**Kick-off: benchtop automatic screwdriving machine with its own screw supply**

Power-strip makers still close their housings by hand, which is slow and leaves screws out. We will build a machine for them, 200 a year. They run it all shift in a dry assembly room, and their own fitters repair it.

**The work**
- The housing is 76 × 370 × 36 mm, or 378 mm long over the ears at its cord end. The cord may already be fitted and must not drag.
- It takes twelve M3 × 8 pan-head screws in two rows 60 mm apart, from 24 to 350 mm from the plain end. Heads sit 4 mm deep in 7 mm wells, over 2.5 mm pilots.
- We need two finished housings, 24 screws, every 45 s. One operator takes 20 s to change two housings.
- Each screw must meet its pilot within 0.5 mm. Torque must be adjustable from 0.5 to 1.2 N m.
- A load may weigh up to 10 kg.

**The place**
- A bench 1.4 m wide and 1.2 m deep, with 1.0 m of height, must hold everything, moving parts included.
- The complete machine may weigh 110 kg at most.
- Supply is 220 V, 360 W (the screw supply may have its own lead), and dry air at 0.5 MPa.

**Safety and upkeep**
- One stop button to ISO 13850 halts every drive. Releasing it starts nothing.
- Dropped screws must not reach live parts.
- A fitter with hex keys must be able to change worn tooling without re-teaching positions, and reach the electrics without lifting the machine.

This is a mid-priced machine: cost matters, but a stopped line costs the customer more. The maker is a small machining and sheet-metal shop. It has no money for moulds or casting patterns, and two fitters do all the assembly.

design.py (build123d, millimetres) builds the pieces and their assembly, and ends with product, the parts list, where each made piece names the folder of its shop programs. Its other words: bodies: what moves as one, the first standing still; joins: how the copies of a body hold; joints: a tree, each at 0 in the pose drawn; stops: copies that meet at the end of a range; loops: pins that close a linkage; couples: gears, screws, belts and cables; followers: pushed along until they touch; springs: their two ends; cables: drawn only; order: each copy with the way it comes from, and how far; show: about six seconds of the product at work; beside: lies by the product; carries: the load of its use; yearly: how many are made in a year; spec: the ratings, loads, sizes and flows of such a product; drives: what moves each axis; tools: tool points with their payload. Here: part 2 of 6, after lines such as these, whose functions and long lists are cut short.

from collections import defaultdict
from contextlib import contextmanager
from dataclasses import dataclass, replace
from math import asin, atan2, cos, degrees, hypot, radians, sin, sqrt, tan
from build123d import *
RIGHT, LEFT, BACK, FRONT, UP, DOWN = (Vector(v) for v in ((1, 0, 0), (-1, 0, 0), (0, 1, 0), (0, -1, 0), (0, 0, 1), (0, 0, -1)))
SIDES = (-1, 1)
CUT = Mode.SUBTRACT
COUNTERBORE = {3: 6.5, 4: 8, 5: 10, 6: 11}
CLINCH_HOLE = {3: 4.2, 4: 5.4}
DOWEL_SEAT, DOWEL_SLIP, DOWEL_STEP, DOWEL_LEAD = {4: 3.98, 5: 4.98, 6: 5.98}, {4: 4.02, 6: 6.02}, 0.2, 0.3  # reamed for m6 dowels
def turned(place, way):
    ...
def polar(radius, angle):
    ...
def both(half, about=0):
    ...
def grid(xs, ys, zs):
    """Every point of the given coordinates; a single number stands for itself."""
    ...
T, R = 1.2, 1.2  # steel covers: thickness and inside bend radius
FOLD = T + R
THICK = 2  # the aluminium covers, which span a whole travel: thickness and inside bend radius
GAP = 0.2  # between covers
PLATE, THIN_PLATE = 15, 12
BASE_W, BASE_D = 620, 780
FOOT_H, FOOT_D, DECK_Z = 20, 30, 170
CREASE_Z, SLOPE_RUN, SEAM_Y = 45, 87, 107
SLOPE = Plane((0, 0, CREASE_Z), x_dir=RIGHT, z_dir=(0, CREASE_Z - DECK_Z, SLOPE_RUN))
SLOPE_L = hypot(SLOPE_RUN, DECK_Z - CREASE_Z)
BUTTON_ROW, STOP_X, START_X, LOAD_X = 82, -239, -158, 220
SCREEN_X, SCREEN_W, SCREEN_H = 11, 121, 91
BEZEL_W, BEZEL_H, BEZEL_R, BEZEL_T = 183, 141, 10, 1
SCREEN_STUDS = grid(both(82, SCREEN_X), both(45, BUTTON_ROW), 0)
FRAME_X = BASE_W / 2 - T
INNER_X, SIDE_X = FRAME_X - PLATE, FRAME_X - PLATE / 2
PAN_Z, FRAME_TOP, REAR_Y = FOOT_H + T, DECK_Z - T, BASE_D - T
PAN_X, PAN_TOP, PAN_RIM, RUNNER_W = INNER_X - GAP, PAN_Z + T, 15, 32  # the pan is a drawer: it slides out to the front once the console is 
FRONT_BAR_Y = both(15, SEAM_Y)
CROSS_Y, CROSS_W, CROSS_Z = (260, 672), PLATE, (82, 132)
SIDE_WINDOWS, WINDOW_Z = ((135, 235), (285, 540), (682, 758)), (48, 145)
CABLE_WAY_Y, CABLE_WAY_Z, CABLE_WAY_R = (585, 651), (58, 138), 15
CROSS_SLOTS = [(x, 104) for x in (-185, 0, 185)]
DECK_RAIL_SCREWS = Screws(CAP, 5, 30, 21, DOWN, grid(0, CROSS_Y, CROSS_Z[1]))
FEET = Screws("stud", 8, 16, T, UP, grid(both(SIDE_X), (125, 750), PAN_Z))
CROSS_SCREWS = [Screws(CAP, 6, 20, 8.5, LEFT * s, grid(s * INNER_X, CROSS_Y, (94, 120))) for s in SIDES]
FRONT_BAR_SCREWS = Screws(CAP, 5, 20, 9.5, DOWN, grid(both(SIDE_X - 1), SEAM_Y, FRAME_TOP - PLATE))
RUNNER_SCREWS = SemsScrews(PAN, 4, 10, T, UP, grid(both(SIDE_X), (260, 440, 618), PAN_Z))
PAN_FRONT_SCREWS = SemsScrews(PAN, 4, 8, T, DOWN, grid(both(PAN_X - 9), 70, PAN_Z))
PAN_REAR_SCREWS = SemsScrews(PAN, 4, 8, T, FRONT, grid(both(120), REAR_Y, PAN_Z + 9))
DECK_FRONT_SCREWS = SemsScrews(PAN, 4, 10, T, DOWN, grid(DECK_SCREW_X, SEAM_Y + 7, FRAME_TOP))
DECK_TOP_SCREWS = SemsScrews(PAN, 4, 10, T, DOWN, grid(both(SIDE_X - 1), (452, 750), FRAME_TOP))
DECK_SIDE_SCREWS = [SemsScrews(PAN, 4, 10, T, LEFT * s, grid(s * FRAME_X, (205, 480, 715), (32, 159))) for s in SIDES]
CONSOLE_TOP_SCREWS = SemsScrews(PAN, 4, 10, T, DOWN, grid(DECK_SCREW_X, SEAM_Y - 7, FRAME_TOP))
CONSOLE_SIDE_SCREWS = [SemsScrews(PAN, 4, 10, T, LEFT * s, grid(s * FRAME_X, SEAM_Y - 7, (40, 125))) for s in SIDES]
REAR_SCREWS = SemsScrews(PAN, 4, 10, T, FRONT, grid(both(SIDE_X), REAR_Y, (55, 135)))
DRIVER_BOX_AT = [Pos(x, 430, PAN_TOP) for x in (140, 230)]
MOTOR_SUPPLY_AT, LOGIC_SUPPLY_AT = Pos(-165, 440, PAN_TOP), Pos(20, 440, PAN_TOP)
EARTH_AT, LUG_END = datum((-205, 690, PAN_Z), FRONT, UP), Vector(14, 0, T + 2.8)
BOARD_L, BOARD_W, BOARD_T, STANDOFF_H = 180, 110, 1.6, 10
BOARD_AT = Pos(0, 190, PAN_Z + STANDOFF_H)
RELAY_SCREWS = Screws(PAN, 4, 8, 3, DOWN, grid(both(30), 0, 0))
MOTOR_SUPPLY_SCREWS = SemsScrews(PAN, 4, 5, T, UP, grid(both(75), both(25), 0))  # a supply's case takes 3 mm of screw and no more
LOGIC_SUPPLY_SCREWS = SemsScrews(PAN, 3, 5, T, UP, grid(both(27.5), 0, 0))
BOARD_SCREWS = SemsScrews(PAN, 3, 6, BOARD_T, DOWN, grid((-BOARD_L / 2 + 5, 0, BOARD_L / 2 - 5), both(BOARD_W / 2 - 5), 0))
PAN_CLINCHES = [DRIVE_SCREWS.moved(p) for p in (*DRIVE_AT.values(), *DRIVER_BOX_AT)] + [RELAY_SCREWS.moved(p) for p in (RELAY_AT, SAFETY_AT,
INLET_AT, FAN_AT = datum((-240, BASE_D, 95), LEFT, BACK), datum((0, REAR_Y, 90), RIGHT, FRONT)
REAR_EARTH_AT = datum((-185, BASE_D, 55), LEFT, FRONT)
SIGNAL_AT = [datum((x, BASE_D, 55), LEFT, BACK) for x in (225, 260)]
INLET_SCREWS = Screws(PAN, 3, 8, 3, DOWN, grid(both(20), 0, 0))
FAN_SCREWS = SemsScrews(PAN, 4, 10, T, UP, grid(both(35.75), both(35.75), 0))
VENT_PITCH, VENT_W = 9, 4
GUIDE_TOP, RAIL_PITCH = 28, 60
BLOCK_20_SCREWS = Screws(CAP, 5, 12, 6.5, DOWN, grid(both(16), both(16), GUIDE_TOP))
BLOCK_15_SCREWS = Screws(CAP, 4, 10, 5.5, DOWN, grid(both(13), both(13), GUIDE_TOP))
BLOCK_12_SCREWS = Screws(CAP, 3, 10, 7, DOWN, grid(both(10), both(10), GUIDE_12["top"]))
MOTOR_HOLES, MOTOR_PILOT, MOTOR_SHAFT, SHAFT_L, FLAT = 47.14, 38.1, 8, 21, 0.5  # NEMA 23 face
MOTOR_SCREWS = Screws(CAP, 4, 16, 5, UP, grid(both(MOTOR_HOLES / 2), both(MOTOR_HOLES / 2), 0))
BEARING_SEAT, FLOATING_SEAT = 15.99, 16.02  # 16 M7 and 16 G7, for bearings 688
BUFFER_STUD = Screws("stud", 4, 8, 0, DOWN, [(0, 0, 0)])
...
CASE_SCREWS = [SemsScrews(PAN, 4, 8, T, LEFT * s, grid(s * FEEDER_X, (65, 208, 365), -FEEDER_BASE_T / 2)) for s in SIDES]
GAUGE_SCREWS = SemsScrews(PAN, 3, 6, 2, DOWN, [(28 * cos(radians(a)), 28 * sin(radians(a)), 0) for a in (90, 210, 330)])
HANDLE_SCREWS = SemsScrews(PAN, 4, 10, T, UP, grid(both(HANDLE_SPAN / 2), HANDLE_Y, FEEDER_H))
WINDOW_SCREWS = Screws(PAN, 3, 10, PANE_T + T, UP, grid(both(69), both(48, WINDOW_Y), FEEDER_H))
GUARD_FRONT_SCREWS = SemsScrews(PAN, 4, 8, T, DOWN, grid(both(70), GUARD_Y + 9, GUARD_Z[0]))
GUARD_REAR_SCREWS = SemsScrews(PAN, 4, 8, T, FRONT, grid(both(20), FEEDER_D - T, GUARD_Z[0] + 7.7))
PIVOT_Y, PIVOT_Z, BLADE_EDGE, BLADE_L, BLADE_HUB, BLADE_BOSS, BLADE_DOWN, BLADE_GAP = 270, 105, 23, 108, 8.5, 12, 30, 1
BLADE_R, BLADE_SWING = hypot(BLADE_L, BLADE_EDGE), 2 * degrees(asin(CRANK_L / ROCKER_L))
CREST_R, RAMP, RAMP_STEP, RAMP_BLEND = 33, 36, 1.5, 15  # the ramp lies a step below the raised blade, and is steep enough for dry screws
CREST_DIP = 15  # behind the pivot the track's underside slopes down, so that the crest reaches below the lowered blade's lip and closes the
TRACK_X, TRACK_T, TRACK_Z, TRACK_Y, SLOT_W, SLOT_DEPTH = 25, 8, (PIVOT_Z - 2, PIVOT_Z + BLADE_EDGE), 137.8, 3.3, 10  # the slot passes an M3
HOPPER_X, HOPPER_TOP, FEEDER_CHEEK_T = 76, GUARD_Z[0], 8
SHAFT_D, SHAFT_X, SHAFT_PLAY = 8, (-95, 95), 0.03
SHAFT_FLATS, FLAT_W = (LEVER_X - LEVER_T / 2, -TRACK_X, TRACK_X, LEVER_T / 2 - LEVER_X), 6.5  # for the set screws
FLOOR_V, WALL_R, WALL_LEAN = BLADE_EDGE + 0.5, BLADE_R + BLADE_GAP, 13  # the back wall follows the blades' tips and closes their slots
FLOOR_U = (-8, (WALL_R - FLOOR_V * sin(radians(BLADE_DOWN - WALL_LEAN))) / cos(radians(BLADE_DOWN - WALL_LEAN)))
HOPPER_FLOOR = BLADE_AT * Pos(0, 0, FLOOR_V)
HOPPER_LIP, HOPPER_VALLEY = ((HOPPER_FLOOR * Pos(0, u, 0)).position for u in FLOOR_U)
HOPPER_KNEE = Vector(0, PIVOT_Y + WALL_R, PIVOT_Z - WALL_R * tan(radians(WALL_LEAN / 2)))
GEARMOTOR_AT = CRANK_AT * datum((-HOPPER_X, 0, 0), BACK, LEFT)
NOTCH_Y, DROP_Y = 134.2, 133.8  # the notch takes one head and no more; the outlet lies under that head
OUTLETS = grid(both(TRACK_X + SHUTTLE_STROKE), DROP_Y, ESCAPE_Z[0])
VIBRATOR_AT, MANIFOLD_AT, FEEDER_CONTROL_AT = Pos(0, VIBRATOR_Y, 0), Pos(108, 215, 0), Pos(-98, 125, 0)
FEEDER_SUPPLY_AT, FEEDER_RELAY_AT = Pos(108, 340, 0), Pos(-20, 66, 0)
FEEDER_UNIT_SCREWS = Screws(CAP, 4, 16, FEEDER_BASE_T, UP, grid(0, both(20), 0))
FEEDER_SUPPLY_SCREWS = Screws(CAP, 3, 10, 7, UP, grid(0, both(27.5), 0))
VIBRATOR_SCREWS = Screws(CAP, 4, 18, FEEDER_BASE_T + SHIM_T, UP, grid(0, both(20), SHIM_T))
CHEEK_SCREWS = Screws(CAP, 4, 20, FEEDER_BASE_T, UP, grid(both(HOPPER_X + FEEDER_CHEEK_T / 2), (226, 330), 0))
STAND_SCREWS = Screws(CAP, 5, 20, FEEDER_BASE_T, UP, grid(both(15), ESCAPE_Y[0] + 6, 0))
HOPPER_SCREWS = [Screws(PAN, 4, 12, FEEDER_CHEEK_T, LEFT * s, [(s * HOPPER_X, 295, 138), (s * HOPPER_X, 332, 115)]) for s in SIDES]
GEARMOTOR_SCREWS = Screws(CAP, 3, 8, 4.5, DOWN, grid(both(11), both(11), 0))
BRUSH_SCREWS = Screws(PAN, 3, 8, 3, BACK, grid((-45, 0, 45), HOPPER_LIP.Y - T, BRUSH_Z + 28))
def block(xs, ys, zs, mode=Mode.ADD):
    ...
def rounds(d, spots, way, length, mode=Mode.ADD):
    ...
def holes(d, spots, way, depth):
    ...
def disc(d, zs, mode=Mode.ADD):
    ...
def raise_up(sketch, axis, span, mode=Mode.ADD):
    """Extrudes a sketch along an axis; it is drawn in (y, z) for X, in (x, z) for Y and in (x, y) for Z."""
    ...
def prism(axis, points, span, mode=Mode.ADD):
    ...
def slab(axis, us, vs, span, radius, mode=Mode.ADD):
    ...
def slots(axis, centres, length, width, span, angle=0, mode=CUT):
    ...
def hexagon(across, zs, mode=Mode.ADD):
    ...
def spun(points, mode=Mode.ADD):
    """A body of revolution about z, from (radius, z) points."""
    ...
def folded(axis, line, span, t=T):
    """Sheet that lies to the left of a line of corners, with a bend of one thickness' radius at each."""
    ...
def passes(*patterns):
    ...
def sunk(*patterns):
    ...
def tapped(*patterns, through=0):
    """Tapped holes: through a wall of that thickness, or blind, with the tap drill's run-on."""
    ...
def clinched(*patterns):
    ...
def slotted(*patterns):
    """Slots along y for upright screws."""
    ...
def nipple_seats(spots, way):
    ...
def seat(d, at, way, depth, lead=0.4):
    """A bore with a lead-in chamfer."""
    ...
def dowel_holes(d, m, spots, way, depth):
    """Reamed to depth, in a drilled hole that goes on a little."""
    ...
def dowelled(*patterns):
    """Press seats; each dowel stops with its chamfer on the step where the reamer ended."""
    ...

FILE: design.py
def located(*patterns, through=0, behind=0):
    """Slip holes for the free ends of dowels: blind, or through a wall; behind: what lies between this piece and their seats."""
    for s in patterns:
        mouths = [Vector(p) - s.way * behind for p in s.spots]
        if through:
            for p in mouths:
                seat(DOWEL_SLIP[s.m], p, -s.way, through, DOWEL_LEAD)
        else:
            dowel_holes(DOWEL_SLIP[s.m], s.m, mouths, -s.way, s.grip - behind + 1)


# ---- Base
def side_plate(s):
    with BuildPart() as part:
        bar_z, xs = FRAME_TOP - PLATE, (s * INNER_X, s * FRAME_X)
        prism("X", [(FRONT_BAR_Y[0], PAN_Z), (REAR_Y, PAN_Z), (REAR_Y, FRAME_TOP), (FRONT_BAR_Y[1] + 8, FRAME_TOP),
                    (FRONT_BAR_Y[1] + 8, bar_z, 7), (FRONT_BAR_Y[0], bar_z)], xs)
        chamfer(part.faces().sort_by(Axis.X)[-1 if s > 0 else 0].edges(), 1)  # clears the deck's bend
        for ys in SIDE_WINDOWS:
            slab("X", ys, WINDOW_Z, xs, 15, CUT)
        slab("X", CABLE_WAY_Y, CABLE_WAY_Z, xs, CABLE_WAY_R, CUT)
        side = s > 0
        sunk(CROSS_SCREWS[side])
        tapped(UPRIGHT_SCREWS[side], DECK_SIDE_SCREWS[side], CONSOLE_SIDE_SCREWS[side], through=PLATE)
        dowelled(UPRIGHT_DOWELS[side])
        tapped(FEET, RUNNER_SCREWS, FRONT_BAR_SCREWS, DECK_TOP_SCREWS, REAR_SCREWS)
    return part.part


def make_left_side_plate():
    return side_plate(-1)


def make_right_side_plate():
    return side_plate(1)


def make_cross_bar():
    with BuildPart() as part:
        block(both(INNER_X), both(CROSS_W / 2, CROSS_Y[0]), CROSS_Z)
        slots("Y", CROSS_SLOTS, 160, 20, both(CROSS_W / 2, CROSS_Y[0]))
        tapped(*CROSS_SCREWS, DECK_RAIL_SCREWS, *[BED_SCREWS.moved(p) for p in Y_UNIT_AT])
        dowelled(*[BED_DOWELS.moved(p) for p in Y_UNIT_AT])
    return part.part


def make_deck_rail():  # carries the deck between the two Y units
    with BuildPart() as part:
        block(both(THIN_PLATE / 2), (CROSS_Y[0] - PLATE, CROSS_Y[1] + PLATE), (CROSS_Z[1], FRAME_TOP))
        sunk(DECK_RAIL_SCREWS)
    return part.part


def make_front_bar():
    with BuildPart() as part:
        block(both(FRAME_X - R), FRONT_BAR_Y, (FRAME_TOP - PLATE, FRAME_TOP))
        for unit in Y_UNIT_AT:  # a key reaches the belt's tension screw through here
            block(both(8, (unit * Y_DRIVE_AT).position.X), FRONT_BAR_Y, both(5, FRAME_TOP - PLATE), CUT)
        sunk(FRONT_BAR_SCREWS)
        tapped(DECK_FRONT_SCREWS, CONSOLE_TOP_SCREWS, through=PLATE)
    return part.part


def make_pan_runner():
    with BuildPart() as part:
        block((FRAME_X - GAP - RUNNER_W, FRAME_X - GAP), (T + GAP, REAR_Y - GAP), (FOOT_H, PAN_Z))
        passes(FEET, RUNNER_SCREWS)
        clinched(PAN_FRONT_SCREWS)
    return part.part


def make_bottom_pan():
    with BuildPart() as part:
        front, rim, relief = T + GAP, PAN_Z + PAN_RIM, FOLD + 1
        folded("X", [(front, rim), (front, PAN_Z), (REAR_Y, PAN_Z), (REAR_Y, rim)], both(PAN_X - relief))
        folded("Y", [(-PAN_X, rim - 5), (-PAN_X, PAN_Z), (PAN_X, PAN_Z), (PAN_X, rim - 5)], (front + relief, REAR_Y - relief))
        passes(PAN_FRONT_SCREWS, MOTOR_SUPPLY_SCREWS.moved(MOTOR_SUPPLY_AT), LOGIC_SUPPLY_SCREWS.moved(LOGIC_SUPPLY_AT))
        clinched(*PAN_CLINCHES, PAN_REAR_SCREWS)
        holes(CLINCH_HOLE[3], BOARD_SCREWS.moved(BOARD_AT).spots, DOWN, STANDOFF_H)
        holes(4, [EARTH_AT.position], UP, T)
        slots("Z", [(VENT_PITCH * k, 85) for k in range(-12, 13)], 50, VENT_W, (PAN_Z, PAN_TOP), 90)  # air inlet
        for box in (p.position for p in DRIVER_BOX_AT):
            slots("Z", [(box.X + VENT_PITCH * k, box.Y) for k in range(-3, 4)], 70, VENT_W, (PAN_Z, PAN_TOP), 90)  # under the driver controllers
    return part.part


def make_deck():
    with BuildPart() as part:
        half = BASE_W / 2
        folded("Y", [(half, FOOT_H), (half, DECK_Z), (-half, DECK_Z), (-half, FOOT_H)], (SEAM_Y + GAP, BASE_D))
        for s in SIDES:
            slab("Z", both(BED_W / 2 + T + 0.5, s * Y_X), both(BED_L / 2 + 0.5, Y_MID), (FRAME_TOP, DECK_Z), 1, CUT)
            block((s * (half - FOLD - 1), s * half), (UPRIGHT_Y[0] - 0.5, UPRIGHT_Y[1] + 0.5), (FOOT_H, DECK_Z), CUT)
        passes(DECK_FRONT_SCREWS, DECK_TOP_SCREWS, *DECK_SIDE_SCREWS)
    return part.part


def make_console():
    with BuildPart() as part:
        half, seam = BASE_W / 2, SEAM_Y - GAP
        folded("X", [(seam, DECK_Z), (SLOPE_RUN, DECK_Z), (0, CREASE_Z), (0, FOOT_H)], both(half - FOLD))
        with Locations(SLOPE):
            folded("Y", [(half, -FOLD - 1), (half, 0), (-half, 0), (-half, -FOLD - 1)], (FOLD, SLOPE_L - FOLD))
            holes(22.3, grid((STOP_X, START_X), BUTTON_ROW, 0), DOWN, T)
            holes(16.2, [(LOAD_X, BUTTON_ROW, 0)], DOWN, T)
            holes(4, SCREEN_STUDS, DOWN, T)
            slab("Z", both(SCREEN_W / 2 + 2, SCREEN_X), both(SCREEN_H / 2 + 2, BUTTON_ROW), (-T, 0), 1, CUT)
        block(both(FRAME_X - GAP), (SLOPE_RUN + FOLD, seam), (FRAME_TOP, DECK_Z))
        block(both(FRAME_X - 2 * GAP), (0, T), (FOOT_H, CREASE_Z - FOLD))
        low, high = (SLOPE.from_local_coords((0, u, -FOLD)) for u in (-2, SLOPE_L + 2))
        for s in SIDES:  # cheeks
            prism("X", [(low.Y, FOOT_H), (seam, FOOT_H), (seam, high.Z), (high.Y, high.Z), (low.Y, low.Z)], (s * FRAME_X, s * half))
        passes(CONSOLE_TOP_SCREWS, *CONSOLE_SIDE_SCREWS)
    return part.part


def make_bezel():
    with BuildPart() as part:
        slab("Z", both(BEZEL_W / 2, SCREEN_X), both(BEZEL_H / 2, SLOPE_L / 2), (0, BEZEL_T), BEZEL_R)
        slab("Z", both(SCREEN_W / 2, SCREEN_X), both(SCREEN_H / 2, BUTTON_ROW), (0, BEZEL_T), 1, CUT)
    return part.part


def inlet_cutout(place):
    with Locations(place):
        slab("Z", both(14), both(24), (-T, 0), 2, CUT)
    clinched(INLET_SCREWS.moved(place))


def make_rear_cover():
    with BuildPart() as part:
        block(both(FRAME_X - GAP), (REAR_Y, BASE_D), (FOOT_H, FRAME_TOP - FOLD - 1))
        folded("X", [(BASE_D, FOOT_H), (BASE_D, FRAME_TOP), (BASE_D - 15, FRAME_TOP)], both(INNER_X - 1))
        passes(REAR_SCREWS, PAN_REAR_SCREWS, FAN_SCREWS.moved(FAN_AT))
        inlet_cutout(INLET_AT)
        holes(4, [REAR_EARTH_AT.position], FRONT, T)
        holes(16.2, [p.position for p in SIGNAL_AT], FRONT, T)
        slots("Y", [(VENT_PITCH * k, FAN_AT.position.Z) for k in range(-3, 4)], 60, VENT_W, (REAR_Y, BASE_D), 90)
    return part.part


def make_controller_board():
    with BuildPart() as part:
        block(both(BOARD_L / 2), both(BOARD_W / 2), (0, BOARD_T))
        holes(3.2, BOARD_SCREWS.spots, UP, BOARD_T)
    return part.part


# ---- Belt drives
def motor_seat(place, wall):
    seat(MOTOR_PILOT + 0.1, place.position, turned(place, UP), wall)


def sensor_seat(place, wall):
    holes(6.5, [place.position], turned(place, DOWN), wall)
    tapped(SENSOR_SCREWS.moved(place), through=wall)


def belt_seats(place, wall, open_side=0):
    """open_side: how much further the motor's pocket runs out sideways."""
    motor_seat(place * MOTOR_AT, MOTOR_WALL)
    passes(FLANGE_SCREWS.moved(place * MOTOR_AT))
    sensor_seat(place * HOME_SENSOR_AT, wall)
    with Locations(place):
        slab("Z", (-MOTOR_POCKET / 2, MOTOR_POCKET / 2 + open_side), both(MOTOR_POCKET / 2, BELT_SPAN), (-wall, -MOTOR_WALL), 5.5, CUT)
        slab("Z", both(YOKE_W / 2 + 0.15), (ANCHOR_Y - 1, YOKE_Y[1] + 7), (YOKE_Z[0], 0), 3.5, CUT)


def make_idler_yoke():
    with BuildPart() as part:
        block(both(YOKE_W / 2), YOKE_Y, YOKE_Z)
        slab("X", (YOKE_Y[0] + YOKE_WALL, YOKE_Y[1] + 10), both(SLEEVE_L + SLEEVE_FLANGE[1] + 0.05, BELT_MID), both(YOKE_W / 2), 3.5, CUT)
        dowelled(AXLE)
        tapped(TENSION_SCREW, through=YOKE_WALL)
    return part.part


def make_idler():
    with BuildPart() as part:
        low, high, rim = *IDLER_Z, FLANGE_D / 2
        spun([(6.5, low), (rim, low), (rim, low + 0.8), (BELT_IN, low + 0.8), (BELT_IN, high - 0.8), (rim, high - 0.8), (rim, high), (6.5, high)])
        seat(BEARING_SEAT, (0, 0, low), UP, 5)  # bearing 688
        seat(BEARING_SEAT, (0, 0, high), DOWN, 5)
    return part.part


def make_idler_sleeve():
    with BuildPart() as part:
        bore, r, (flange, t) = SLEEVE_BORE / 2, SLEEVE_D / 2, SLEEVE_FLANGE
        spun([(bore, 0), (flange / 2, 0), (flange / 2, t), (r, t), (r, t + SLEEVE_L - 0.3), (r - 0.3, t + SLEEVE_L), (bore, t + SLEEVE_L)])
    return part.part


def make_belt_clamp():
    with BuildPart() as part:
        block((BELT_OUT, BELT_OUT + CLAMP_T), both(CLAMP_L / 2), (BELT_Z[0] - 0.5, GUIDE_TOP))
        tapped(PINCH_SCREWS, through=CLAMP_T)
        tapped(CLAMP_SCREWS)
    return part.part


def make_home_flag():
    with BuildPart() as part:
        prism("X", [(-FLAG_REACH, 8), (12, 8, 2), (12, 27.5, 2), (-12, 27.5, 2), (-12, 18, 2), (-FLAG_REACH, 18)], (FLAG_X, FLAG_X + T))
        passes(PINCH_SCREWS)
    return part.part


def make_belt_anchor():
    with BuildPart() as part:
        block(both(STOP_W / 2), (-PLATE, 0), (0, ANCHOR_H))
        sunk(STOP_SCREWS)
        passes(TENSION_SCREW.moved(Pos(0, -ANCHOR_Y, 0)))
    return part.part


def make_stop_block():  # its buffer stands above the guide blocks and meets the carriage
    with BuildPart() as part:
        block(both(STOP_W / 2), (-PLATE, 0), (0, STOP_H))
        sunk(STOP_SCREWS)
        tapped(BUFFER_STUD.moved(STOP_BUFFER_AT), through=PLATE)
    return part.part


# ---- Y units and tables
def make_y_bed():
    with BuildPart() as part:
        block(both(BED_W / 2), both(BED_L / 2), (-THIN_PLATE, 0))
        for ys in BED_POCKET_Y:
            slab("Z", BED_POCKET_X, ys, (-THIN_PLATE, -BED_FLOOR), 9, CUT)
        belt_seats(Y_DRIVE_AT, THIN_PLATE, open_side=10)
        tapped(Y_RAIL_SCREWS.moved(Y_RAIL_AT), through=THIN_PLATE)
        tapped(*BED_WALL_SCREWS)
        dowelled(Y_RAIL_PINS.moved(Y_RAIL_AT))
        located(BED_DOWELS, through=THIN_PLATE)
        sunk(BED_SCREWS)
        passes(*[END_BLOCK_SCREWS.moved(end) for end in ENDS])
    return part.part


def make_bed_wall():
    with BuildPart() as part:
        block((BED_W / 2, BED_W / 2 + T), both(BED_L / 2 - GAP), BED_WALL_Z)
        passes(BED_WALL_SCREWS[1])
    return part.part


def make_y_end_block():
    with BuildPart() as part:
        block(both(BED_W / 2 - 1), (-BED_L / 2, -Y_END), (0, Y_COVER_TOP - 2 * THICK - 1))
        passes(TENSION_SCREW.moved(Y_DRIVE_AT))
        tapped(Y_COVER_SCREWS, BUFFER_STUD.moved(Y_BUFFER_AT), through=PLATE)
        tapped(END_BLOCK_SCREWS)
    return part.part


def make_y_cover():
    with BuildPart() as part:
        half, end, top, deck, relief = Y_COVER_W / 2, BED_L / 2 + THICK, Y_COVER_TOP, DECK_Z - BED_Z + 0.5, 2 * THICK + 1
        folded("Y", [(half, top - Y_COVER_LIP), (half, top), (-half, top), (-half, top - Y_COVER_LIP)], both(end - relief), THICK)
        folded("X", [(end, deck), (end, top), (-end, top), (-end, deck)], both(half - relief), THICK)
        for s in SIDES:
            block(both(half), (s * (end - THICK), s * end), (deck, top - relief))
        passes(*[Y_COVER_SCREWS.moved(p) for p in ENDS])
    return part.part


def make_y_saddle():
    with BuildPart() as part:
        block(both(SADDLE_W / 2), both(SADDLE_L / 2), (0, SADDLE_H))
        block(both(SADDLE_W / 2 - CHEEK_T), both(SADDLE_L / 2), (THIN_PLATE, SADDLE_H), CUT)
        sunk(*[BLOCK_20_SCREWS.moved(p) for p in Y_BLOCKS_AT], CLAMP_SCREWS.moved(Y_CLAMP_AT))
        tapped(TABLE_SCREWS)
    return part.part


def make_table_plate():
    with BuildPart() as part:
        slab("Z", both(TABLE_W / 2), both(SADDLE_L / 2), (SADDLE_H, FIXTURE_Z), 4)
        sunk(TABLE_SCREWS)
        tapped(FIXTURE_SCREWS, through=TABLE_T)
        dowelled(FIXTURE_DOWELS)
    return part.part


def make_fixture():
    with BuildPart() as part:
        top, back = FIXTURE_Z + FIXTURE_H, FIXTURE_Y + FIXTURE_L
        slab("Z", both(FIXTURE_W / 2), (FIXTURE_Y, back), (FIXTURE_Z, top), 2)
        for s in SIDES:
            xs = both(POCKET_W / 2, s * SPACING / 2)
            slab("Z", xs, POCKET_Y, (POCKET_Z + LEDGE_H, top), POCKET_R, CUT)
            slab("Z", xs, (POCKET_Y[0], WORK_Y + WORK_L + WORK_PLAY), (POCKET_Z, top), POCKET_R, CUT)
        block(both(FIXTURE_W / 2), FINGER_GAP_Y, (POCKET_Z, top), CUT)
        for xs in CORD_NOTCH_X:
            block(xs, (POCKET_Y[1] - 1, back), (top - CORD_NOTCH_DEPTH, top), CUT)
        sunk(FIXTURE_SCREWS, TRAY_SCREWS)
        located(FIXTURE_DOWELS, through=POCKET_Z - FIXTURE_Z)
        tapped(*LIP_FIXTURE_SCREWS)
    return part.part


def make_tray_floor():
    with BuildPart() as part:
        block(both(FIXTURE_W / 2), TRAY_Y, (SADDLE_H, FIXTURE_Z))
        tapped(TRAY_SCREWS, REAR_LIP_SCREWS, through=TABLE_T)
        tapped(*LIP_FLOOR_SCREWS)
    return part.part


def make_tray_lip():
    with BuildPart() as part:
        block((FIXTURE_W / 2, FIXTURE_W / 2 + LIP_T), TRAY_Y, (SADDLE_H - LIP_SKIRT, SADDLE_H + LIP_H))
        passes(LIP_FLOOR_SCREWS[1], LIP_FIXTURE_SCREWS[1])
    return part.part


def make_tray_rear_lip():  # stands on the floor between the side lips, and keeps a coiled cord in
    with BuildPart() as part:
        block(both(FIXTURE_W / 2 - GAP), (TRAY_Y[1] - REAR_LIP_W, TRAY_Y[1]), (FIXTURE_Z, SADDLE_H + LIP_H))
        sunk(REAR_LIP_SCREWS)
    return part.part


# ---- Bridge
def upright(s):
    with BuildPart() as part:
        xs, side = (s * FRAME_X, s * (FRAME_X + PLATE)), s > 0
        block(xs, UPRIGHT_Y, (PAN_Z, BEAM_Z[1]))
        slab("X", UPRIGHT_POCKET_Y, UPRIGHT_POCKET_Z, (xs[0] + s * UPRIGHT_WEB, xs[1]), 12, CUT)
        if side:  # cable ways
            slab("X", CABLE_WAY_Y, CABLE_WAY_Z, xs, CABLE_WAY_R, CUT)
            slab("X", both(15, MOTOR_WAY[0]), both(35, MOTOR_WAY[1]), xs, 10, CUT)
            slab("X", (RISER_NOTCH_Y[0] - 6, RISER_NOTCH_Y[1] + 6), both(6, BEAM_Z[1]), xs, 5.5, CUT)  # clears the cable plug
        else:  # for the belt's tension screw
            holes(11, [(xs[0], BEAM_Y - BELT_MID, X_MOTOR.Z)], LEFT, PLATE)
            tapped(CAP_SCREWS)
        passes(UPRIGHT_SCREWS[side], POST_SCREWS[side])
        sunk(BEAM_SCREWS[side])
        located(UPRIGHT_DOWELS[side], BEAM_DOWELS[side], through=PLATE)
        tapped(*UPRIGHT_COVER_SCREWS)
    return part.part


def make_left_upright():
    return upright(-1)


def make_right_upright():
    return upright(1)


def upright_cover(s):
    with BuildPart() as part:
        inner, outer, (front, back) = s * (BASE_W / 2 + GAP), s * BRIDGE_X, BRIDGE_Y
        folded("Z", [(inner, front), (outer, front), (outer, back), (inner, back)][::s], (FOOT_H, BRIDGE_TOP - FOLD - 1))
        folded("Y", [(outer, FOOT_H), (outer, BRIDGE_TOP), (inner, BRIDGE_TOP)][::s], (front + FOLD + 1, back - FOLD - 1))
        block((inner, outer - s * (FOLD + 1)), BRIDGE_Y, (BEAM_Z[1], BRIDGE_TOP))
        for y in (front, back - T):  # the flanges rise to the cap
            block((inner, outer - s * (FOLD + 1)), (y, y + T), (FOOT_H, BEAM_Z[1] - 0.5))
        passes(*UPRIGHT_COVER_SCREWS)
        if s > 0:
            slab("Z", (FRAME_X - 20, RISER_NOTCH_X), RISER_NOTCH_Y, (BEAM_Z[1], BRIDGE_TOP), RISER_NOTCH_R, CUT)
            clinched(VALVE_SCREWS.moved(VALVE_AT), REGULATOR_SCREWS.moved(REGULATOR_AT))
            holes(LEAD_HOLE, [(outer, *VALVE_LEAD)], LEFT, T)
        else:
            passes(CAP_SCREWS)
    return part.part


def make_left_upright_cover():
    return upright_cover(-1)


def make_right_upright_cover():
    return upright_cover(1)


def make_beam():
    with BuildPart() as part:
        block(both(FRAME_X), (BEAM_Y, BEAM_Y + PLATE), BEAM_Z)
        belt_seats(X_DRIVE_AT, PLATE)
        tapped(*[X_RAIL_SCREWS.moved(p) for p in X_RAILS_AT], STOP_SCREWS.moved(X_ANCHOR_AT), through=PLATE)
        tapped(*BEAM_SCREWS, TOP_COVER_SCREWS, LOWER_COVER_SCREWS, FIXED_END_SCREWS.moved(LINKS_AT[0]))
        dowelled(*BEAM_DOWELS, X_RAIL_PINS.moved(X_RAILS_AT[0]))
    return part.part


def make_cover_post():
    with BuildPart() as part:
        block((-FRAME_X, POST_T - FRAME_X), POST_Y, POST_Z)
        tapped(POST_SCREWS[0], BUFFER_STUD.moved(POST_BUFFERS_AT[0]), through=POST_T)
        tapped(FRONT_COVER_SCREWS)
    return part.part


def make_beam_front_cover():
    with BuildPart() as part:
        half, (low, high), y, relief = FRAME_X - GAP, FRONT_COVER_Z, BRIDGE_Y[0], 2 * THICK + 1
        folded("X", [(y + COVER_RETURN, high), (y, high), (y, low), (y + COVER_RETURN, low)], both(half - COVER_EAR[0] - THICK), THICK)
        block(both(half), (y, y + THICK), (low + relief, high - relief))
        for s in SIDES:
            block((s * (half - COVER_EAR[0]), s * half), (y, y + THICK), (low, high + COVER_EAR[1]))
        passes(FRONT_COVER_SCREWS)
    return part.part


def make_beam_top_cover():
    with BuildPart() as part:
        front, back = BRIDGE_Y[0], UPRIGHT_Y[1]
        folded("X", [(back, BRIDGE_TOP - 20), (back, BRIDGE_TOP), (front, BRIDGE_TOP), (front, BRIDGE_TOP - TOP_LIP)], both(FRAME_X - GAP))
        passes(TOP_COVER_SCREWS, FIXED_END_SCREWS.moved(LINKS_AT[0]))
        clinched(COVER_LAP_SCREWS)
    return part.part


def make_beam_lower_cover():
    with BuildPart() as part:
        low, back = BEAM_Z[0] - T, BRIDGE_Y[1]
        folded("X", [(BRIDGE_Y[0], low), (back, low), (back, BRIDGE_TOP - FOLD)], both(FRAME_X - GAP))
        slab("Y", both(32, X_MOTOR.X), both(32, X_MOTOR.Z), (back - T, back), 4, CUT)
        passes(LOWER_COVER_SCREWS, COVER_LAP_SCREWS)
        clinched(HOOD_SCREWS)
    return part.part


def make_motor_hood():
    with BuildPart() as part:
        y, far, (low, high), (left, right) = BRIDGE_Y[1], BRIDGE_Y[1] + HOOD_DEPTH, both(HOOD_HALF, X_MOTOR.Z), both(HOOD_HALF, X_MOTOR.X)
        folded("X", [(y, high + HOOD_EAR), (y, high), (far, high), (far, low), (y, low), (y, low - HOOD_EAR)], (left, right))
        passes(HOOD_SCREWS)
    return part.part

# ---- Head
def make_x_carriage():
    with BuildPart() as part:
        (left, right), (notch, tongue), (low, high), bottom, top = WEB_X, STRIKER_X, STRIKER_Z, ARM_Z[0][0], ARM_Z[1][1]
        prism("Y", [(left, bottom), (right, bottom), (right, low, 9), (tongue, low), (tongue, high), (right, high, 9), (right, top), (left, top),
                    (left, high + 2), (notch, high + 2, 6.5), (notch, low - 2, 6.5), (left, low - 2)], WEB_Y)
        for zs in ARM_Z:
            block(ARM_X, (THIN_PLATE, WEB_Y[0]), zs)
        sunk(*[BLOCK_15_SCREWS.moved(p) for p in X_BLOCKS_AT], CLAMP_SCREWS.moved(X_CLAMP_AT))
        tapped(Z_BASE_SCREWS)
    return part.part


def make_z_base():
    with BuildPart() as part:
        block(both(Z_BASE_X), (0, THIN_PLATE), Z_BASE_Z)
        sunk(Z_BASE_SCREWS)
        sensor_seat(Z_SENSOR_AT, THIN_PLATE)
        tapped(Z_RAIL_SCREWS.moved(Z_RAIL_AT), *[STOP_SCREWS.moved(p) for p in Z_STOPS_AT], SUPPORT_SCREWS, THRUST_SCREWS, CHAIN_BRACKET_SCREWS, through=THIN_PLATE)
        tapped(MOTOR_PLATE_SCREWS, *Z_COVER_SCREWS)
        dowelled(Z_RAIL_PINS.moved(Z_RAIL_AT), SUPPORT_DOWELS, THRUST_DOWELS)
    return part.part


def make_screw_support():
    with BuildPart() as part:
        block(both(20, SCREW_X), (-27, 0), SUPPORT_Z)
        holes(13, [(SCREW_X, SCREW_Y, SUPPORT_Z[0])], UP, THIN_PLATE)
        seat(FLOATING_SEAT, (SCREW_X, SCREW_Y, SUPPORT_Z[1]), DOWN, 6.5)  # bearing 688, which slides here as the screw grows
        sunk(SUPPORT_SCREWS)
        located(SUPPORT_DOWELS)
    return part.part


def make_thrust_block():
    with BuildPart() as part:
        top = THRUST_Z[1] - NIP
        block(both(26, SCREW_X), (2 * SCREW_Y, 0), (THRUST_Z[0], top))
        holes(18, [(SCREW_X, SCREW_Y, THRUST_Z[0])], UP, THRUST_Z[1] - THRUST_Z[0])
        seat(22, (SCREW_X, SCREW_Y, top), DOWN, 14 - NIP)  # two bearings 708
        passes(THRUST_SCREWS)
        located(THRUST_DOWELS)
        tapped(BEARING_CAP_SCREWS)
    return part.part


def make_bearing_cap():
    with BuildPart() as part:
        slab("Z", both(17, SCREW_X), both(15.5, SCREW_Y), (THRUST_Z[1], THRUST_Z[1] + CAP_T), 3)
        holes(18, [(SCREW_X, SCREW_Y, THRUST_Z[1])], UP, CAP_T)
        passes(BEARING_CAP_SCREWS)
    return part.part


def make_z_motor_plate():
    with BuildPart() as part:
        block(both(Z_BASE_X - 1), (SCREW_Y - 32, THIN_PLATE), (Z_BASE_Z[1], Z_BASE_Z[1] + THIN_PLATE))
        motor_seat(Z_MOTOR_AT, THIN_PLATE)
        tapped(MOTOR_SCREWS.moved(Z_MOTOR_AT), through=THIN_PLATE)
        sunk(MOTOR_PLATE_SCREWS)
    return part.part


def make_z_carriage():
    with BuildPart() as part:
        block(both(Z_CARRIAGE_W / 2), Z_CARRIAGE_Y, both(Z_CARRIAGE_H / 2))
        sunk(*[BLOCK_20_SCREWS.moved(p) for p in Z_BLOCKS_AT])
        lower = CARRIAGE_AT.inverse()
        tapped(RIB_SCREWS.moved(lower), TOOL_SCREWS.moved(lower), through=THIN_PLATE)
        dowelled(TOOL_DOWELS.moved(lower))
        holes(COUNTERBORE[4], SUPPORT_SCREWS.moved(lower).spots, FRONT, -Z_CARRIAGE_Y[0])  # the support's screws go in through these
        tapped(NUT_BRACKET_SCREWS, Z_FLAG_SCREWS)
    return part.part


def make_nut_bracket():
    with BuildPart() as part:
        height = NUT_BRACKET_Z[1] - NUT_BRACKET_Z[0]
        block(both(21, SCREW_X), (Z_CARRIAGE_Y[0] - 2, -1), NUT_BRACKET_Z)
        seat(NUT_D + 0.05, (SCREW_X, SCREW_Y, NUT_BRACKET_Z[1]), DOWN, height)
        sunk(NUT_BRACKET_SCREWS)
        tapped(NUT_SCREWS, through=height)
    return part.part


def make_z_rib():
    with BuildPart() as part:
        block(both(RIB_W / 2, Z_SLOT_X), (Z_CARRIAGE_Y[0] - RIB_L, Z_CARRIAGE_Y[0]), both(RIB_H / 2))
        sunk(RIB_SCREWS)
        passes(TOOL_SCREWS)
        located(TOOL_DOWELS, through=RIB_L)
    return part.part


def make_z_flag():
    with BuildPart() as part:
        front, back = Z_CARRIAGE_Y
        prism("X", [(front, 40, 2), (back, 40), (-8, 70), (-8, 95), (-20, 95), (-20, 76), (back, 68), (front, 68, 2)], (Z_CARRIAGE_W / 2, Z_CARRIAGE_W / 2 + T))
        passes(Z_FLAG_SCREWS)
    return part.part


def make_z_cover():
    with BuildPart() as part:
        half = Z_COVER_W / 2
        folded("Z", [(-half, THIN_PLATE), (-half, Z_COVER_Y), (half, Z_COVER_Y), (half, THIN_PLATE)], (Z_BASE_Z[0], Z_COVER_TOP))
        for s in SIDES:
            slab("Y", both(Z_SLOT_W / 2, s * Z_SLOT_X), Z_SLOT_Z, (Z_COVER_Y, Z_COVER_Y + T), 4, CUT)
        passes(*Z_COVER_SCREWS)
        clinched(Z_COVER_TOP_SCREWS)
    return part.part


def make_chain_bracket():
    with BuildPart() as part:
        end = HEAD_AT.inverse() * LINKS_AT[-1]
        top = end.position.Z - LINK_H / 2
        folded("X", [(end.position.Y + LINK_W / 2, top), (THIN_PLATE, top), (THIN_PLATE, 165)], (-58, -14))
        passes(CHAIN_BRACKET_SCREWS)
        clinched(MOVING_END_SCREWS.moved(end))
    return part.part


# ---- Tool plate and its two stations
def make_tool_plate():
    with BuildPart() as part:
        block(both(TOOL_W / 2), (TOOL_Y, TOOL_Y + THIN_PLATE), TOOL_Z)
        sunk(TOOL_SCREWS)
        located(TOOL_DOWELS, behind=RIB_L)
        for s, station in zip(SIDES, STATIONS_AT):
            sunk(HOLDER_SCREWS.moved(station))
            dowelled(HOLDER_DOWELS.moved(station), MINI_RAIL_PINS.moved(station * MINI_RAIL_AT))
            tapped(MINI_RAIL_SCREWS.moved(station * MINI_RAIL_AT), BRACKET_SCREWS.moved(station * Pos(s * CYLINDER_X, 0, 0)), through=THIN_PLATE)
    return part.part


def driver_clamp_half(ys):
    block(both(SLIDE_W / 2), ys, CLAMP_Z)
    holes(NECK_D, [(0, AXIS_Y, CLAMP_Z[0])], UP, CLAMP_Z[1] - CLAMP_Z[0])


def make_driver_cradle():
    with BuildPart() as part:
        block(both(SLIDE_W / 2), SLIDE_Y, SLIDE_Z)
        driver_clamp_half((AXIS_Y + CLAMP_SPLIT, SLIDE_Y[0]))
        sunk(BLOCK_12_SCREWS.moved(MINI_BLOCK_AT))
        tapped(DRIVER_SCREWS, LUG_SCREWS)
        dowelled(CRADLE_PINS)
    return part.part


def make_driver_cap():
    with BuildPart() as part:
        driver_clamp_half((CLAMP_FRONT, AXIS_Y - CLAMP_SPLIT))
        sunk(DRIVER_SCREWS)
    return part.part


def make_rod_lug():
    with BuildPart() as part:
        half, (front, back), tip = SLIDE_W / 2, SLIDE_Y, CYLINDER_X + 10
        prism("Z", [(-half, front), (half - 3, front, 4), (half - 3, CYLINDER_Y - 8), (tip, CYLINDER_Y - 8, 2), (tip, back, 2), (-half, back)], (SLIDE_Z[0] - LUG_T, SLIDE_Z[0]))
        passes(LUG_SCREWS, COUPLER_SCREW.moved(Pos(CYLINDER_X, CYLINDER_Y, SLIDE_Z[0])))
    return part.part


def make_rod_coupler():
    with BuildPart() as part:
        disc(COUPLER_D, (0, COUPLER_L))
        chamfer(part.edges().filter_by(GeomType.CIRCLE), 1)
        disc(6, (0, COUPLER_L), CUT)
    return part.part


def make_cylinder_bracket():
    with BuildPart() as part:
        nose = CYLINDER_Y - 13
        prism("Z", [(-21, 0), (-21, -8), (-11.5, -8, 3.5), (-11.5, nose, 6), (11.5, nose, 6), (11.5, -8, 3.5), (21, -8), (21, 0)], SHELF_Z)
        block(both(21), (-8, 0), (SHELF_Z[1], SHELF_Z[1] + 14))
        holes(16.2, [(0, CYLINDER_Y, SHELF_Z[0])], UP, SHELF_Z[1] - SHELF_Z[0])  # M16 x 1.5 cylinder nose
        passes(BRACKET_SCREWS)
    return part.part


def make_nose_holder():
    with BuildPart() as part:
        low, high = HOLDER_Z
        prism("Z", [(-HOLDER_W / 2, 0), (-HOLDER_W / 2, HOLDER_Y, 4), (HOLDER_W / 2, HOLDER_Y, 4), (HOLDER_W / 2, 0)], HOLDER_Z)
        block(both(HOLDER_W / 2), (-10, 0), (high, high + 4))
        for width, zs in zip(CHANNEL_W, ((low, BRIDGE_Z[0]), (BRIDGE_Z[1], high + 4))):
            block(both(width / 2), (HOLDER_Y, 0), zs, CUT)
        for s in SIDES:
            seat(PRESSER_BUSH[1], (s * PRESSER_X, AXIS_Y, low), UP, high - low)  # bronze bush
        holes(BIT_BUSH_FLANGE[0] + 0.5, [(0, AXIS_Y, BRIDGE_Z[1])], DOWN, BIT_BUSH_FLANGE[1])
        seat(BIT_BUSH[1], (0, AXIS_Y, BRIDGE_Z[1] - BIT_BUSH_FLANGE[1]), DOWN, BRIDGE_Z[1] - BRIDGE_Z[0], DOWEL_LEAD)
        tapped(NOSE_SCREWS.moved(NOSE_AT), HOLDER_SCREWS)
        located(HOLDER_DOWELS)
    return part.part


def make_nose():
    with BuildPart() as part:
        half, across = NOSE_DEPTH / 2, RIGHT.cross(INLET_WAY)
        upper, lower = INLET_MOUTH - across * 8.5, INLET_MOUTH + across * 6
        root = lower - INLET_WAY * ((lower.Y + half) / INLET_WAY.Y)
        prism("X", [(half, 0), (upper.Y, 0), (upper.Y, upper.Z, 3.5), (lower.Y, lower.Z), (root.Y, root.Z, 3.5), (-half, -NOSE_L), (half, -NOSE_L)], both(NOSE_HALF))
        block(both(NOSE_FLANGE[0] / 2), (upper.Y, half), (-NOSE_FLANGE[1], 0))
        for s in SIDES:  # ears for the jaws
            block(both(JAW_PIVOT[0] + JAW_EYE), (s * (JAW_T / 2 + 0.1), s * half), both(JAW_EYE, JAW_PIVOT[2]))
            holes(JAW_SPRING_SEAT, [(s * NOSE_HALF, 0, JAW_PIVOT[2] + JAW_SPRING_Z)], LEFT * s, 0.8)
        holes(JAW_PIN_FITS[0], grid(both(JAW_PIVOT[0]), -half, JAW_PIVOT[2]), BACK, NOSE_DEPTH)
        disc(SCREW_WAY, (-NOSE_L, 0), CUT)
        holes(SCREW_WAY, [INLET_MOUTH], -INLET_WAY, INLET_L)
        nipple_seats([INLET_MOUTH], -INLET_WAY)
        passes(NOSE_SCREWS)
    return part.part


def make_jaw():
    with BuildPart() as part:
        heel, face, snout = NOSE_HALF - JAW_PIVOT[0], 0.05 - JAW_PIVOT[0], JAW_SNOUT[0] - JAW_PIVOT[0]
        inner, outer = JAW_TAIL
        prism("Y", [(heel, -7.6, 1.6), (heel, -2), (heel + 0.2, 1.5), (inner, 5, 3), (inner, 19), (outer, 19), (outer, 10, 10), (JAW_EYE, 2, 10), (JAW_EYE, -7),
                    (snout, JAW_SNOUT[1], 4), (snout, -JAW_L), (face, -JAW_L), (face, -7.6)], both(JAW_T / 2))
        holes(JAW_PIN_FITS[1], [(0, -JAW_T / 2, 0)], BACK, JAW_T)
        holes(JAW_SPRING_SEAT, [(inner, 0, JAW_SPRING_Z)], RIGHT, JAW_POCKET)
        with Locations((-JAW_PIVOT[0], 0, 0)):
            spun([(0, JAW_SEAT[0][1]), *JAW_SEAT, (0, JAW_SEAT[-1][1])], CUT)
    return part.part


def make_hose_nipple():
    with BuildPart() as part:
        r, core, stub, union, tip, (across, high) = NIPPLE_BORE / 2, STUB_CORE / 2, STUB_M / 2, UNION_M / 2, 0.1 - STUB_SEAT, NIPPLE_HEX
        spun([(0, tip), (core, tip), (core, STUB_Z[0] - stub + core), (stub, STUB_Z[0]), (stub, STUB_Z[1]), (core, STUB_Z[1]), (core, 0), (UNION_CORE / 2, 0),
              (UNION_CORE / 2, NIPPLE_THREAD_Z[0]), (union, NIPPLE_THREAD_Z[0]), (union, NIPPLE_L - 0.6), (union - 0.6, NIPPLE_L), (0, NIPPLE_L)])
        hexagon(across, (0, high))
        spun([(0, tip), (r + 0.25, tip), (r, tip + 0.25), *HOSE_SOCKET[::-1], (0, NIPPLE_L)], CUT)
    return part.part


def coil(wire, outside, length):  # a coil spring as fitted, drawn as the tube that it fills
    with BuildPart() as part:
        spun([(outside / 2 - wire, 0), (outside / 2, 0), (outside / 2, length), (outside / 2 - wire, length)])
    return part.part


def make_jaw_spring():
    return coil(*JAW_SPRING)


def make_presser_rod():
    with BuildPart() as part:
        disc(6, PRESSER_Z)
        chamfer(part.edges().filter_by(GeomType.CIRCLE), 0.6)
        disc(PRESSER_COLLAR, PRESSER_COLLAR_Z)
        running = (PRESSER_COLLAR_Z[1], PRESSER_Z[1] - PRESSER_THREAD)
        disc(PRESSER_COLLAR, running, CUT)
        disc(PRESSER_D, running)
    return part.part


def make_presser_foot():
    with BuildPart() as part:
        disc(PRESSER_FOOT[0], (0, PRESSER_FOOT[1]))
        chamfer(part.edges().filter_by(GeomType.CIRCLE), 0.6)
        disc(6, (0, PRESSER_FOOT[1]), CUT)
    return part.part


def make_presser_spring():
    return coil(*PRESSER_SPRING)


# ---- Feeder case
def make_feeder_base():
    with BuildPart() as part:
        block(both(FEEDER_X), (PANEL_Y + T, FEEDER_D - T), (-FEEDER_BASE_T, 0))
        slots("Z", [(x, DROP_Y + 14) for x, _, _ in OUTLETS], 46, 14, (-FEEDER_BASE_T, 0), 90)
        slab("Z", both(HOPPER_X - 14), (255, 385), (-FEEDER_BASE_T, 0), 12, CUT)  # chips fall through here
        passes(CHEEK_SCREWS, *[FEEDER_UNIT_SCREWS.moved(p) for p in (MANIFOLD_AT, FEEDER_CONTROL_AT)])
        sunk(FEEDER_SUPPLY_SCREWS.moved(FEEDER_SUPPLY_AT))
        slotted(STAND_SCREWS, VIBRATOR_SCREWS.moved(VIBRATOR_AT))
        tapped(FEEDER_FEET, RELAY_SCREWS.moved(FEEDER_RELAY_AT), through=FEEDER_BASE_T)
        tapped(PANEL_SCREWS, BACK_PANEL_SCREWS, *CASE_SCREWS)
    return part.part


def make_feeder_case():
    with BuildPart() as part:
        half = FEEDER_W / 2
        folded("Y", [(half, -FEEDER_BASE_T), (half, FEEDER_H), (-half, FEEDER_H), (-half, -FEEDER_BASE_T)], (0, FEEDER_D))
        slab("Z", both(LID_W / 2 + 0.8), (LID_Y - 0.8, FEEDER_D + 20), (FEEDER_H - T, FEEDER_H), LID_R + 0.8, CUT)
        holes(3, grid(CASE_STUD_X, CASE_STUD_Y, FEEDER_H), DOWN, T)
        passes(*CASE_SCREWS)
    return part.part


def feeder_panel(face, way):
    """A wall of the case with a flange down each side; way is 1 if the flanges point to the rear."""
    half, top = FEEDER_X - GAP, FEEDER_H - T - FOLD - 1
    folded("Z", [(-half, face + way * 14), (-half, face), (half, face), (half, face + way * 14)][::way], (GAP, top))
    block(both(half - FOLD - 1), (face, face + way * T), (-FEEDER_BASE_T, top))


def make_feeder_front_panel():
    with BuildPart() as part:
        feeder_panel(PANEL_Y, 1)
        folded("X", [(GUARD_Y + GUARD_LEDGE, GUARD_Z[0]), (GUARD_Y, GUARD_Z[0]), (GUARD_Y, FEEDER_H - T), (PANEL_Y, FEEDER_H - T), (PANEL_Y, 0)],
               both(FEEDER_X - FOLD - 1 - GAP))  # the lid rests on this flange, and the guard tray on its ledge
        for d, seats in ((22.3, [BUZZER_AT, DIAL_AT]), (16.2, TRIGGERS_AT), (12.2, NEEDLES_AT), (43, [GAUGE_AT]), (33.5, [AIR_KNOB_AT])):
            holes(d, [p.position for p in seats], BACK, T)
        with Locations(COUNTER_AT):
            block(both(22.5), both(11.1), (-T, 0), CUT)  # DIN 48 x 24 counter
        holes(4.5, grid(CASE_STUD_X, CASE_STUD_Y[0], FEEDER_H - T), DOWN, T)
        clinched(GAUGE_SCREWS.moved(GAUGE_AT), GUARD_FRONT_SCREWS)
        passes(PANEL_SCREWS)
    return part.part


def make_feeder_back_panel():
    with BuildPart() as part:
        feeder_panel(FEEDER_D, -1)
        for xs in [both(12, x) for x in CASE_STUD_X]:  # two tabs for the case
            folded("X", [(FEEDER_D, 0), (FEEDER_D, FEEDER_H - T), (FEEDER_D - 30, FEEDER_H - T)], xs)
        holes(4.5, grid(CASE_STUD_X, CASE_STUD_Y[1], FEEDER_H - T), DOWN, T)
        inlet_cutout(FEEDER_INLET_AT)
        holes(16.2, [FEEDER_AIR_AT.position], FRONT, T)
        holes(4, [FEEDER_EARTH_AT.position], FRONT, T)
        clinched(*[HINGE_SCREWS.moved(p) for p in HINGES_AT])
        passes(BACK_PANEL_SCREWS, GUARD_REAR_SCREWS)
    return part.part


def make_guard_tray():
    with BuildPart() as part:
        (low, top), front, back, relief = GUARD_Z, GUARD_Y + R + GAP, FEEDER_D - T, FOLD + 1
        folded("Y", [(-GUARD_X, top + 1.5), (-GUARD_X, low), (GUARD_X, low), (GUARD_X, top + 1.5)], (front, back - relief))
        folded("X", [(front, low), (back, low), (back, top)], both(GUARD_X - relief))
        slab("Z", both(HOPPER_X - 3), (HOPPER_LIP.Y + 2, HOPPER_KNEE.Y - 2), (low, low + T), 5, CUT)
        passes(GUARD_FRONT_SCREWS)
        clinched(GUARD_REAR_SCREWS)
    return part.part


def window_opening(zs, extra=0):
    slab("Z", both(WINDOW_OPENING[0] / 2 + extra), both(WINDOW_OPENING[1] / 2 + extra, WINDOW_Y), zs, 3.5, CUT)


def make_feeder_lid():
    with BuildPart() as part:
        half, zs = LID_W / 2, (FEEDER_H - T, FEEDER_H)
        prism("Z", [(-half, LID_Y, LID_R), (half, LID_Y, LID_R), (half, FEEDER_D), (-half, FEEDER_D)], zs)
        for s in SIDES:  # reliefs
            block((s * (half - FOLD - 1), s * half), (LID_FLANGE_Y[0] - T, LID_FLANGE_Y[1] + T), zs, CUT)
        folded("Y", [(half, FEEDER_H - LID_FLANGE), (half, FEEDER_H), (-half, FEEDER_H), (-half, FEEDER_H - LID_FLANGE)], LID_FLANGE_Y)
        window_opening(zs, 1)
        passes(HANDLE_SCREWS, WINDOW_SCREWS)
        holes(3, [(hinge * Pos(p)).position for hinge in HINGES_AT for p in HINGE_STUDS], DOWN, T)
    return part.part


def make_window_frame():
    with BuildPart() as part:
        zs = (FEEDER_H, FEEDER_H + FRAME_T)
        slab("Z", both(WINDOW_FRAME[0] / 2), both(WINDOW_FRAME[1] / 2, WINDOW_Y), zs, 3)
        window_opening(zs, -FRAME_STEP)
        window_opening((zs[1] - FRAME_STEP, zs[1]))
        tapped(WINDOW_SCREWS)
    return part.part


def make_window_pane():
    with BuildPart() as part:
        slab("Z", both(WINDOW_FRAME[0] / 2), both(WINDOW_FRAME[1] / 2, WINDOW_Y), (FEEDER_H - T - PANE_T, FEEDER_H - T), 3)
        passes(WINDOW_SCREWS)
    return part.part


def make_lid_handle():
    with BuildPart() as part:
        with BuildLine() as path:
            FilletPolyline(*[(s * HANDLE_SPAN / 2, 0, z) for s, z in ((-1, 0), (-1, HANDLE_H), (1, HANDLE_H), (1, 0))], radius=HANDLE_R)
        with BuildSketch(Plane((-HANDLE_SPAN / 2, 0, 0))):
            Circle(HANDLE_D / 2)
        sweep(path=path.line)
        tapped(HANDLE_SCREWS.moved(Pos(0, -HANDLE_Y, -FEEDER_H)))
    return part.part


# ---- Feeder mechanism
def feeder_cheek(s):
    with BuildPart() as part:
        xs = (s * HOPPER_X, s * (HOPPER_X + FEEDER_CHEEK_T))
        prism("X", [(215, 0), (342, 0), (342, 146, 6), (270, 146, 6), (215, 70, 6)], xs)
        slab("X", (272, 324), (22, 84), xs, 10, CUT)
        seat(12, (xs[1], PIVOT_Y, PIVOT_Z), LEFT * s, FEEDER_CHEEK_T)  # flanged bush
        passes(HOPPER_SCREWS[s > 0])
        tapped(CHEEK_SCREWS)
        if s < 0:
            holes(12.5, [GEARMOTOR_AT.position], LEFT, FEEDER_CHEEK_T)
            sunk(GEARMOTOR_SCREWS.moved(GEARMOTOR_AT))
    return part.part


def make_motor_cheek():
    return feeder_cheek(-1)


def make_plain_cheek():
    return feeder_cheek(1)


def make_hopper():
    with BuildPart() as part:
        inner, lip, valley, knee, (near, far) = HOPPER_X - T, HOPPER_LIP, HOPPER_VALLEY, HOPPER_KNEE, FLOOR_U
        folded("X", [(knee.Y, HOPPER_TOP), (knee.Y, knee.Z), (valley.Y, valley.Z), (lip.Y, lip.Z), (lip.Y, HOPPER_TOP)], both(inner - R))
        with Locations(HOPPER_FLOOR):
            folded("Y", [(inner, R + 1), (inner, 0), (-inner, 0), (-inner, R + 1)], (near + 3, far - 5))
        start, end = ((HOPPER_FLOOR * Pos(0, u, R)).position for u in (near - 2, far + 1))
        for s in SIDES:
            prism("X", [(start.Y, start.Z), (end.Y, end.Z), (knee.Y + T, knee.Z), (knee.Y + T, HOPPER_TOP), (start.Y, HOPPER_TOP)], (s * inner, s * HOPPER_X))
            gate = both(TRACK_T / 2 + 0.5, s * TRACK_X)
            block(gate, (lip.Y - 3, lip.Y + 5), (lip.Z - 10, HOPPER_TOP), CUT)
            with Locations(HOPPER_FLOOR):
                block(gate, (near, far - 0.5), (-T - 1, 1), CUT)
            with Locations(Pos(valley) * Rot(-WALL_LEAN, 0, 0)):
                block(gate, (-4, T + 1), (-4, R), CUT)  # the slot runs on through the bend
        clinched(*HOPPER_SCREWS, BRUSH_SCREWS)
    return part.part


def make_blade():
    with BuildPart() as part:
        notch, rise, land = CREST_R + BLADE_GAP, BLADE_SWING - BLADE_DOWN + CREST_DIP, BLADE_EDGE - 0.5
        lip, tip = (sqrt(notch**2 - land**2), land), (BLADE_L, BLADE_EDGE)
        tail = polar(BLADE_R, degrees(atan2(BLADE_EDGE, BLADE_L)) - BLADE_SWING - 2)
        shoulder, root = polar(BLADE_HUB, 90 - rise), polar(notch, degrees(asin(BLADE_HUB / notch)) - rise)  # the arm rises to just under the track
        with BuildSketch() as side:
            with BuildLine():
                Polyline(lip, (lip[0], BLADE_EDGE), tip)
                ThreePointArc(tip, (BLADE_R, 0), tail)
                FilletPolyline(tail, (7, -BLADE_BOSS), (-BLADE_HUB, -BLADE_BOSS), (-BLADE_HUB, 0), radius=5.5)
                ThreePointArc((-BLADE_HUB, 0), (0, BLADE_HUB), shoulder)
                Line(shoulder, root)
                ThreePointArc(root, (notch, 0), lip)
            make_face()
            fillet(side.vertices().sort_by_distance((*root, 0))[0], 3.5)
        raise_up(side.sketch, "X", both(TRACK_T / 2))
        block(both(SLOT_W / 2), (0, BLADE_R), (BLADE_EDGE - SLOT_DEPTH, BLADE_EDGE), CUT)
        holes(SHAFT_D + 0.02, [(-TRACK_T / 2, 0, 0)], RIGHT, TRACK_T)
        disc(4, (-BLADE_BOSS, 0), CUT)
    return part.part


def make_blade_shaft():
    with BuildPart() as part:
        rounds(SHAFT_D - SHAFT_PLAY, [(SHAFT_X[0], 0, 0)], RIGHT, SHAFT_X[1] - SHAFT_X[0])
        chamfer(part.edges().filter_by(GeomType.CIRCLE), 0.5)
        for x in SHAFT_FLATS:
            block(both(FLAT_W / 2, x), both(SHAFT_D), (-SHAFT_D, FLAT - SHAFT_D / 2), CUT)
    return part.part
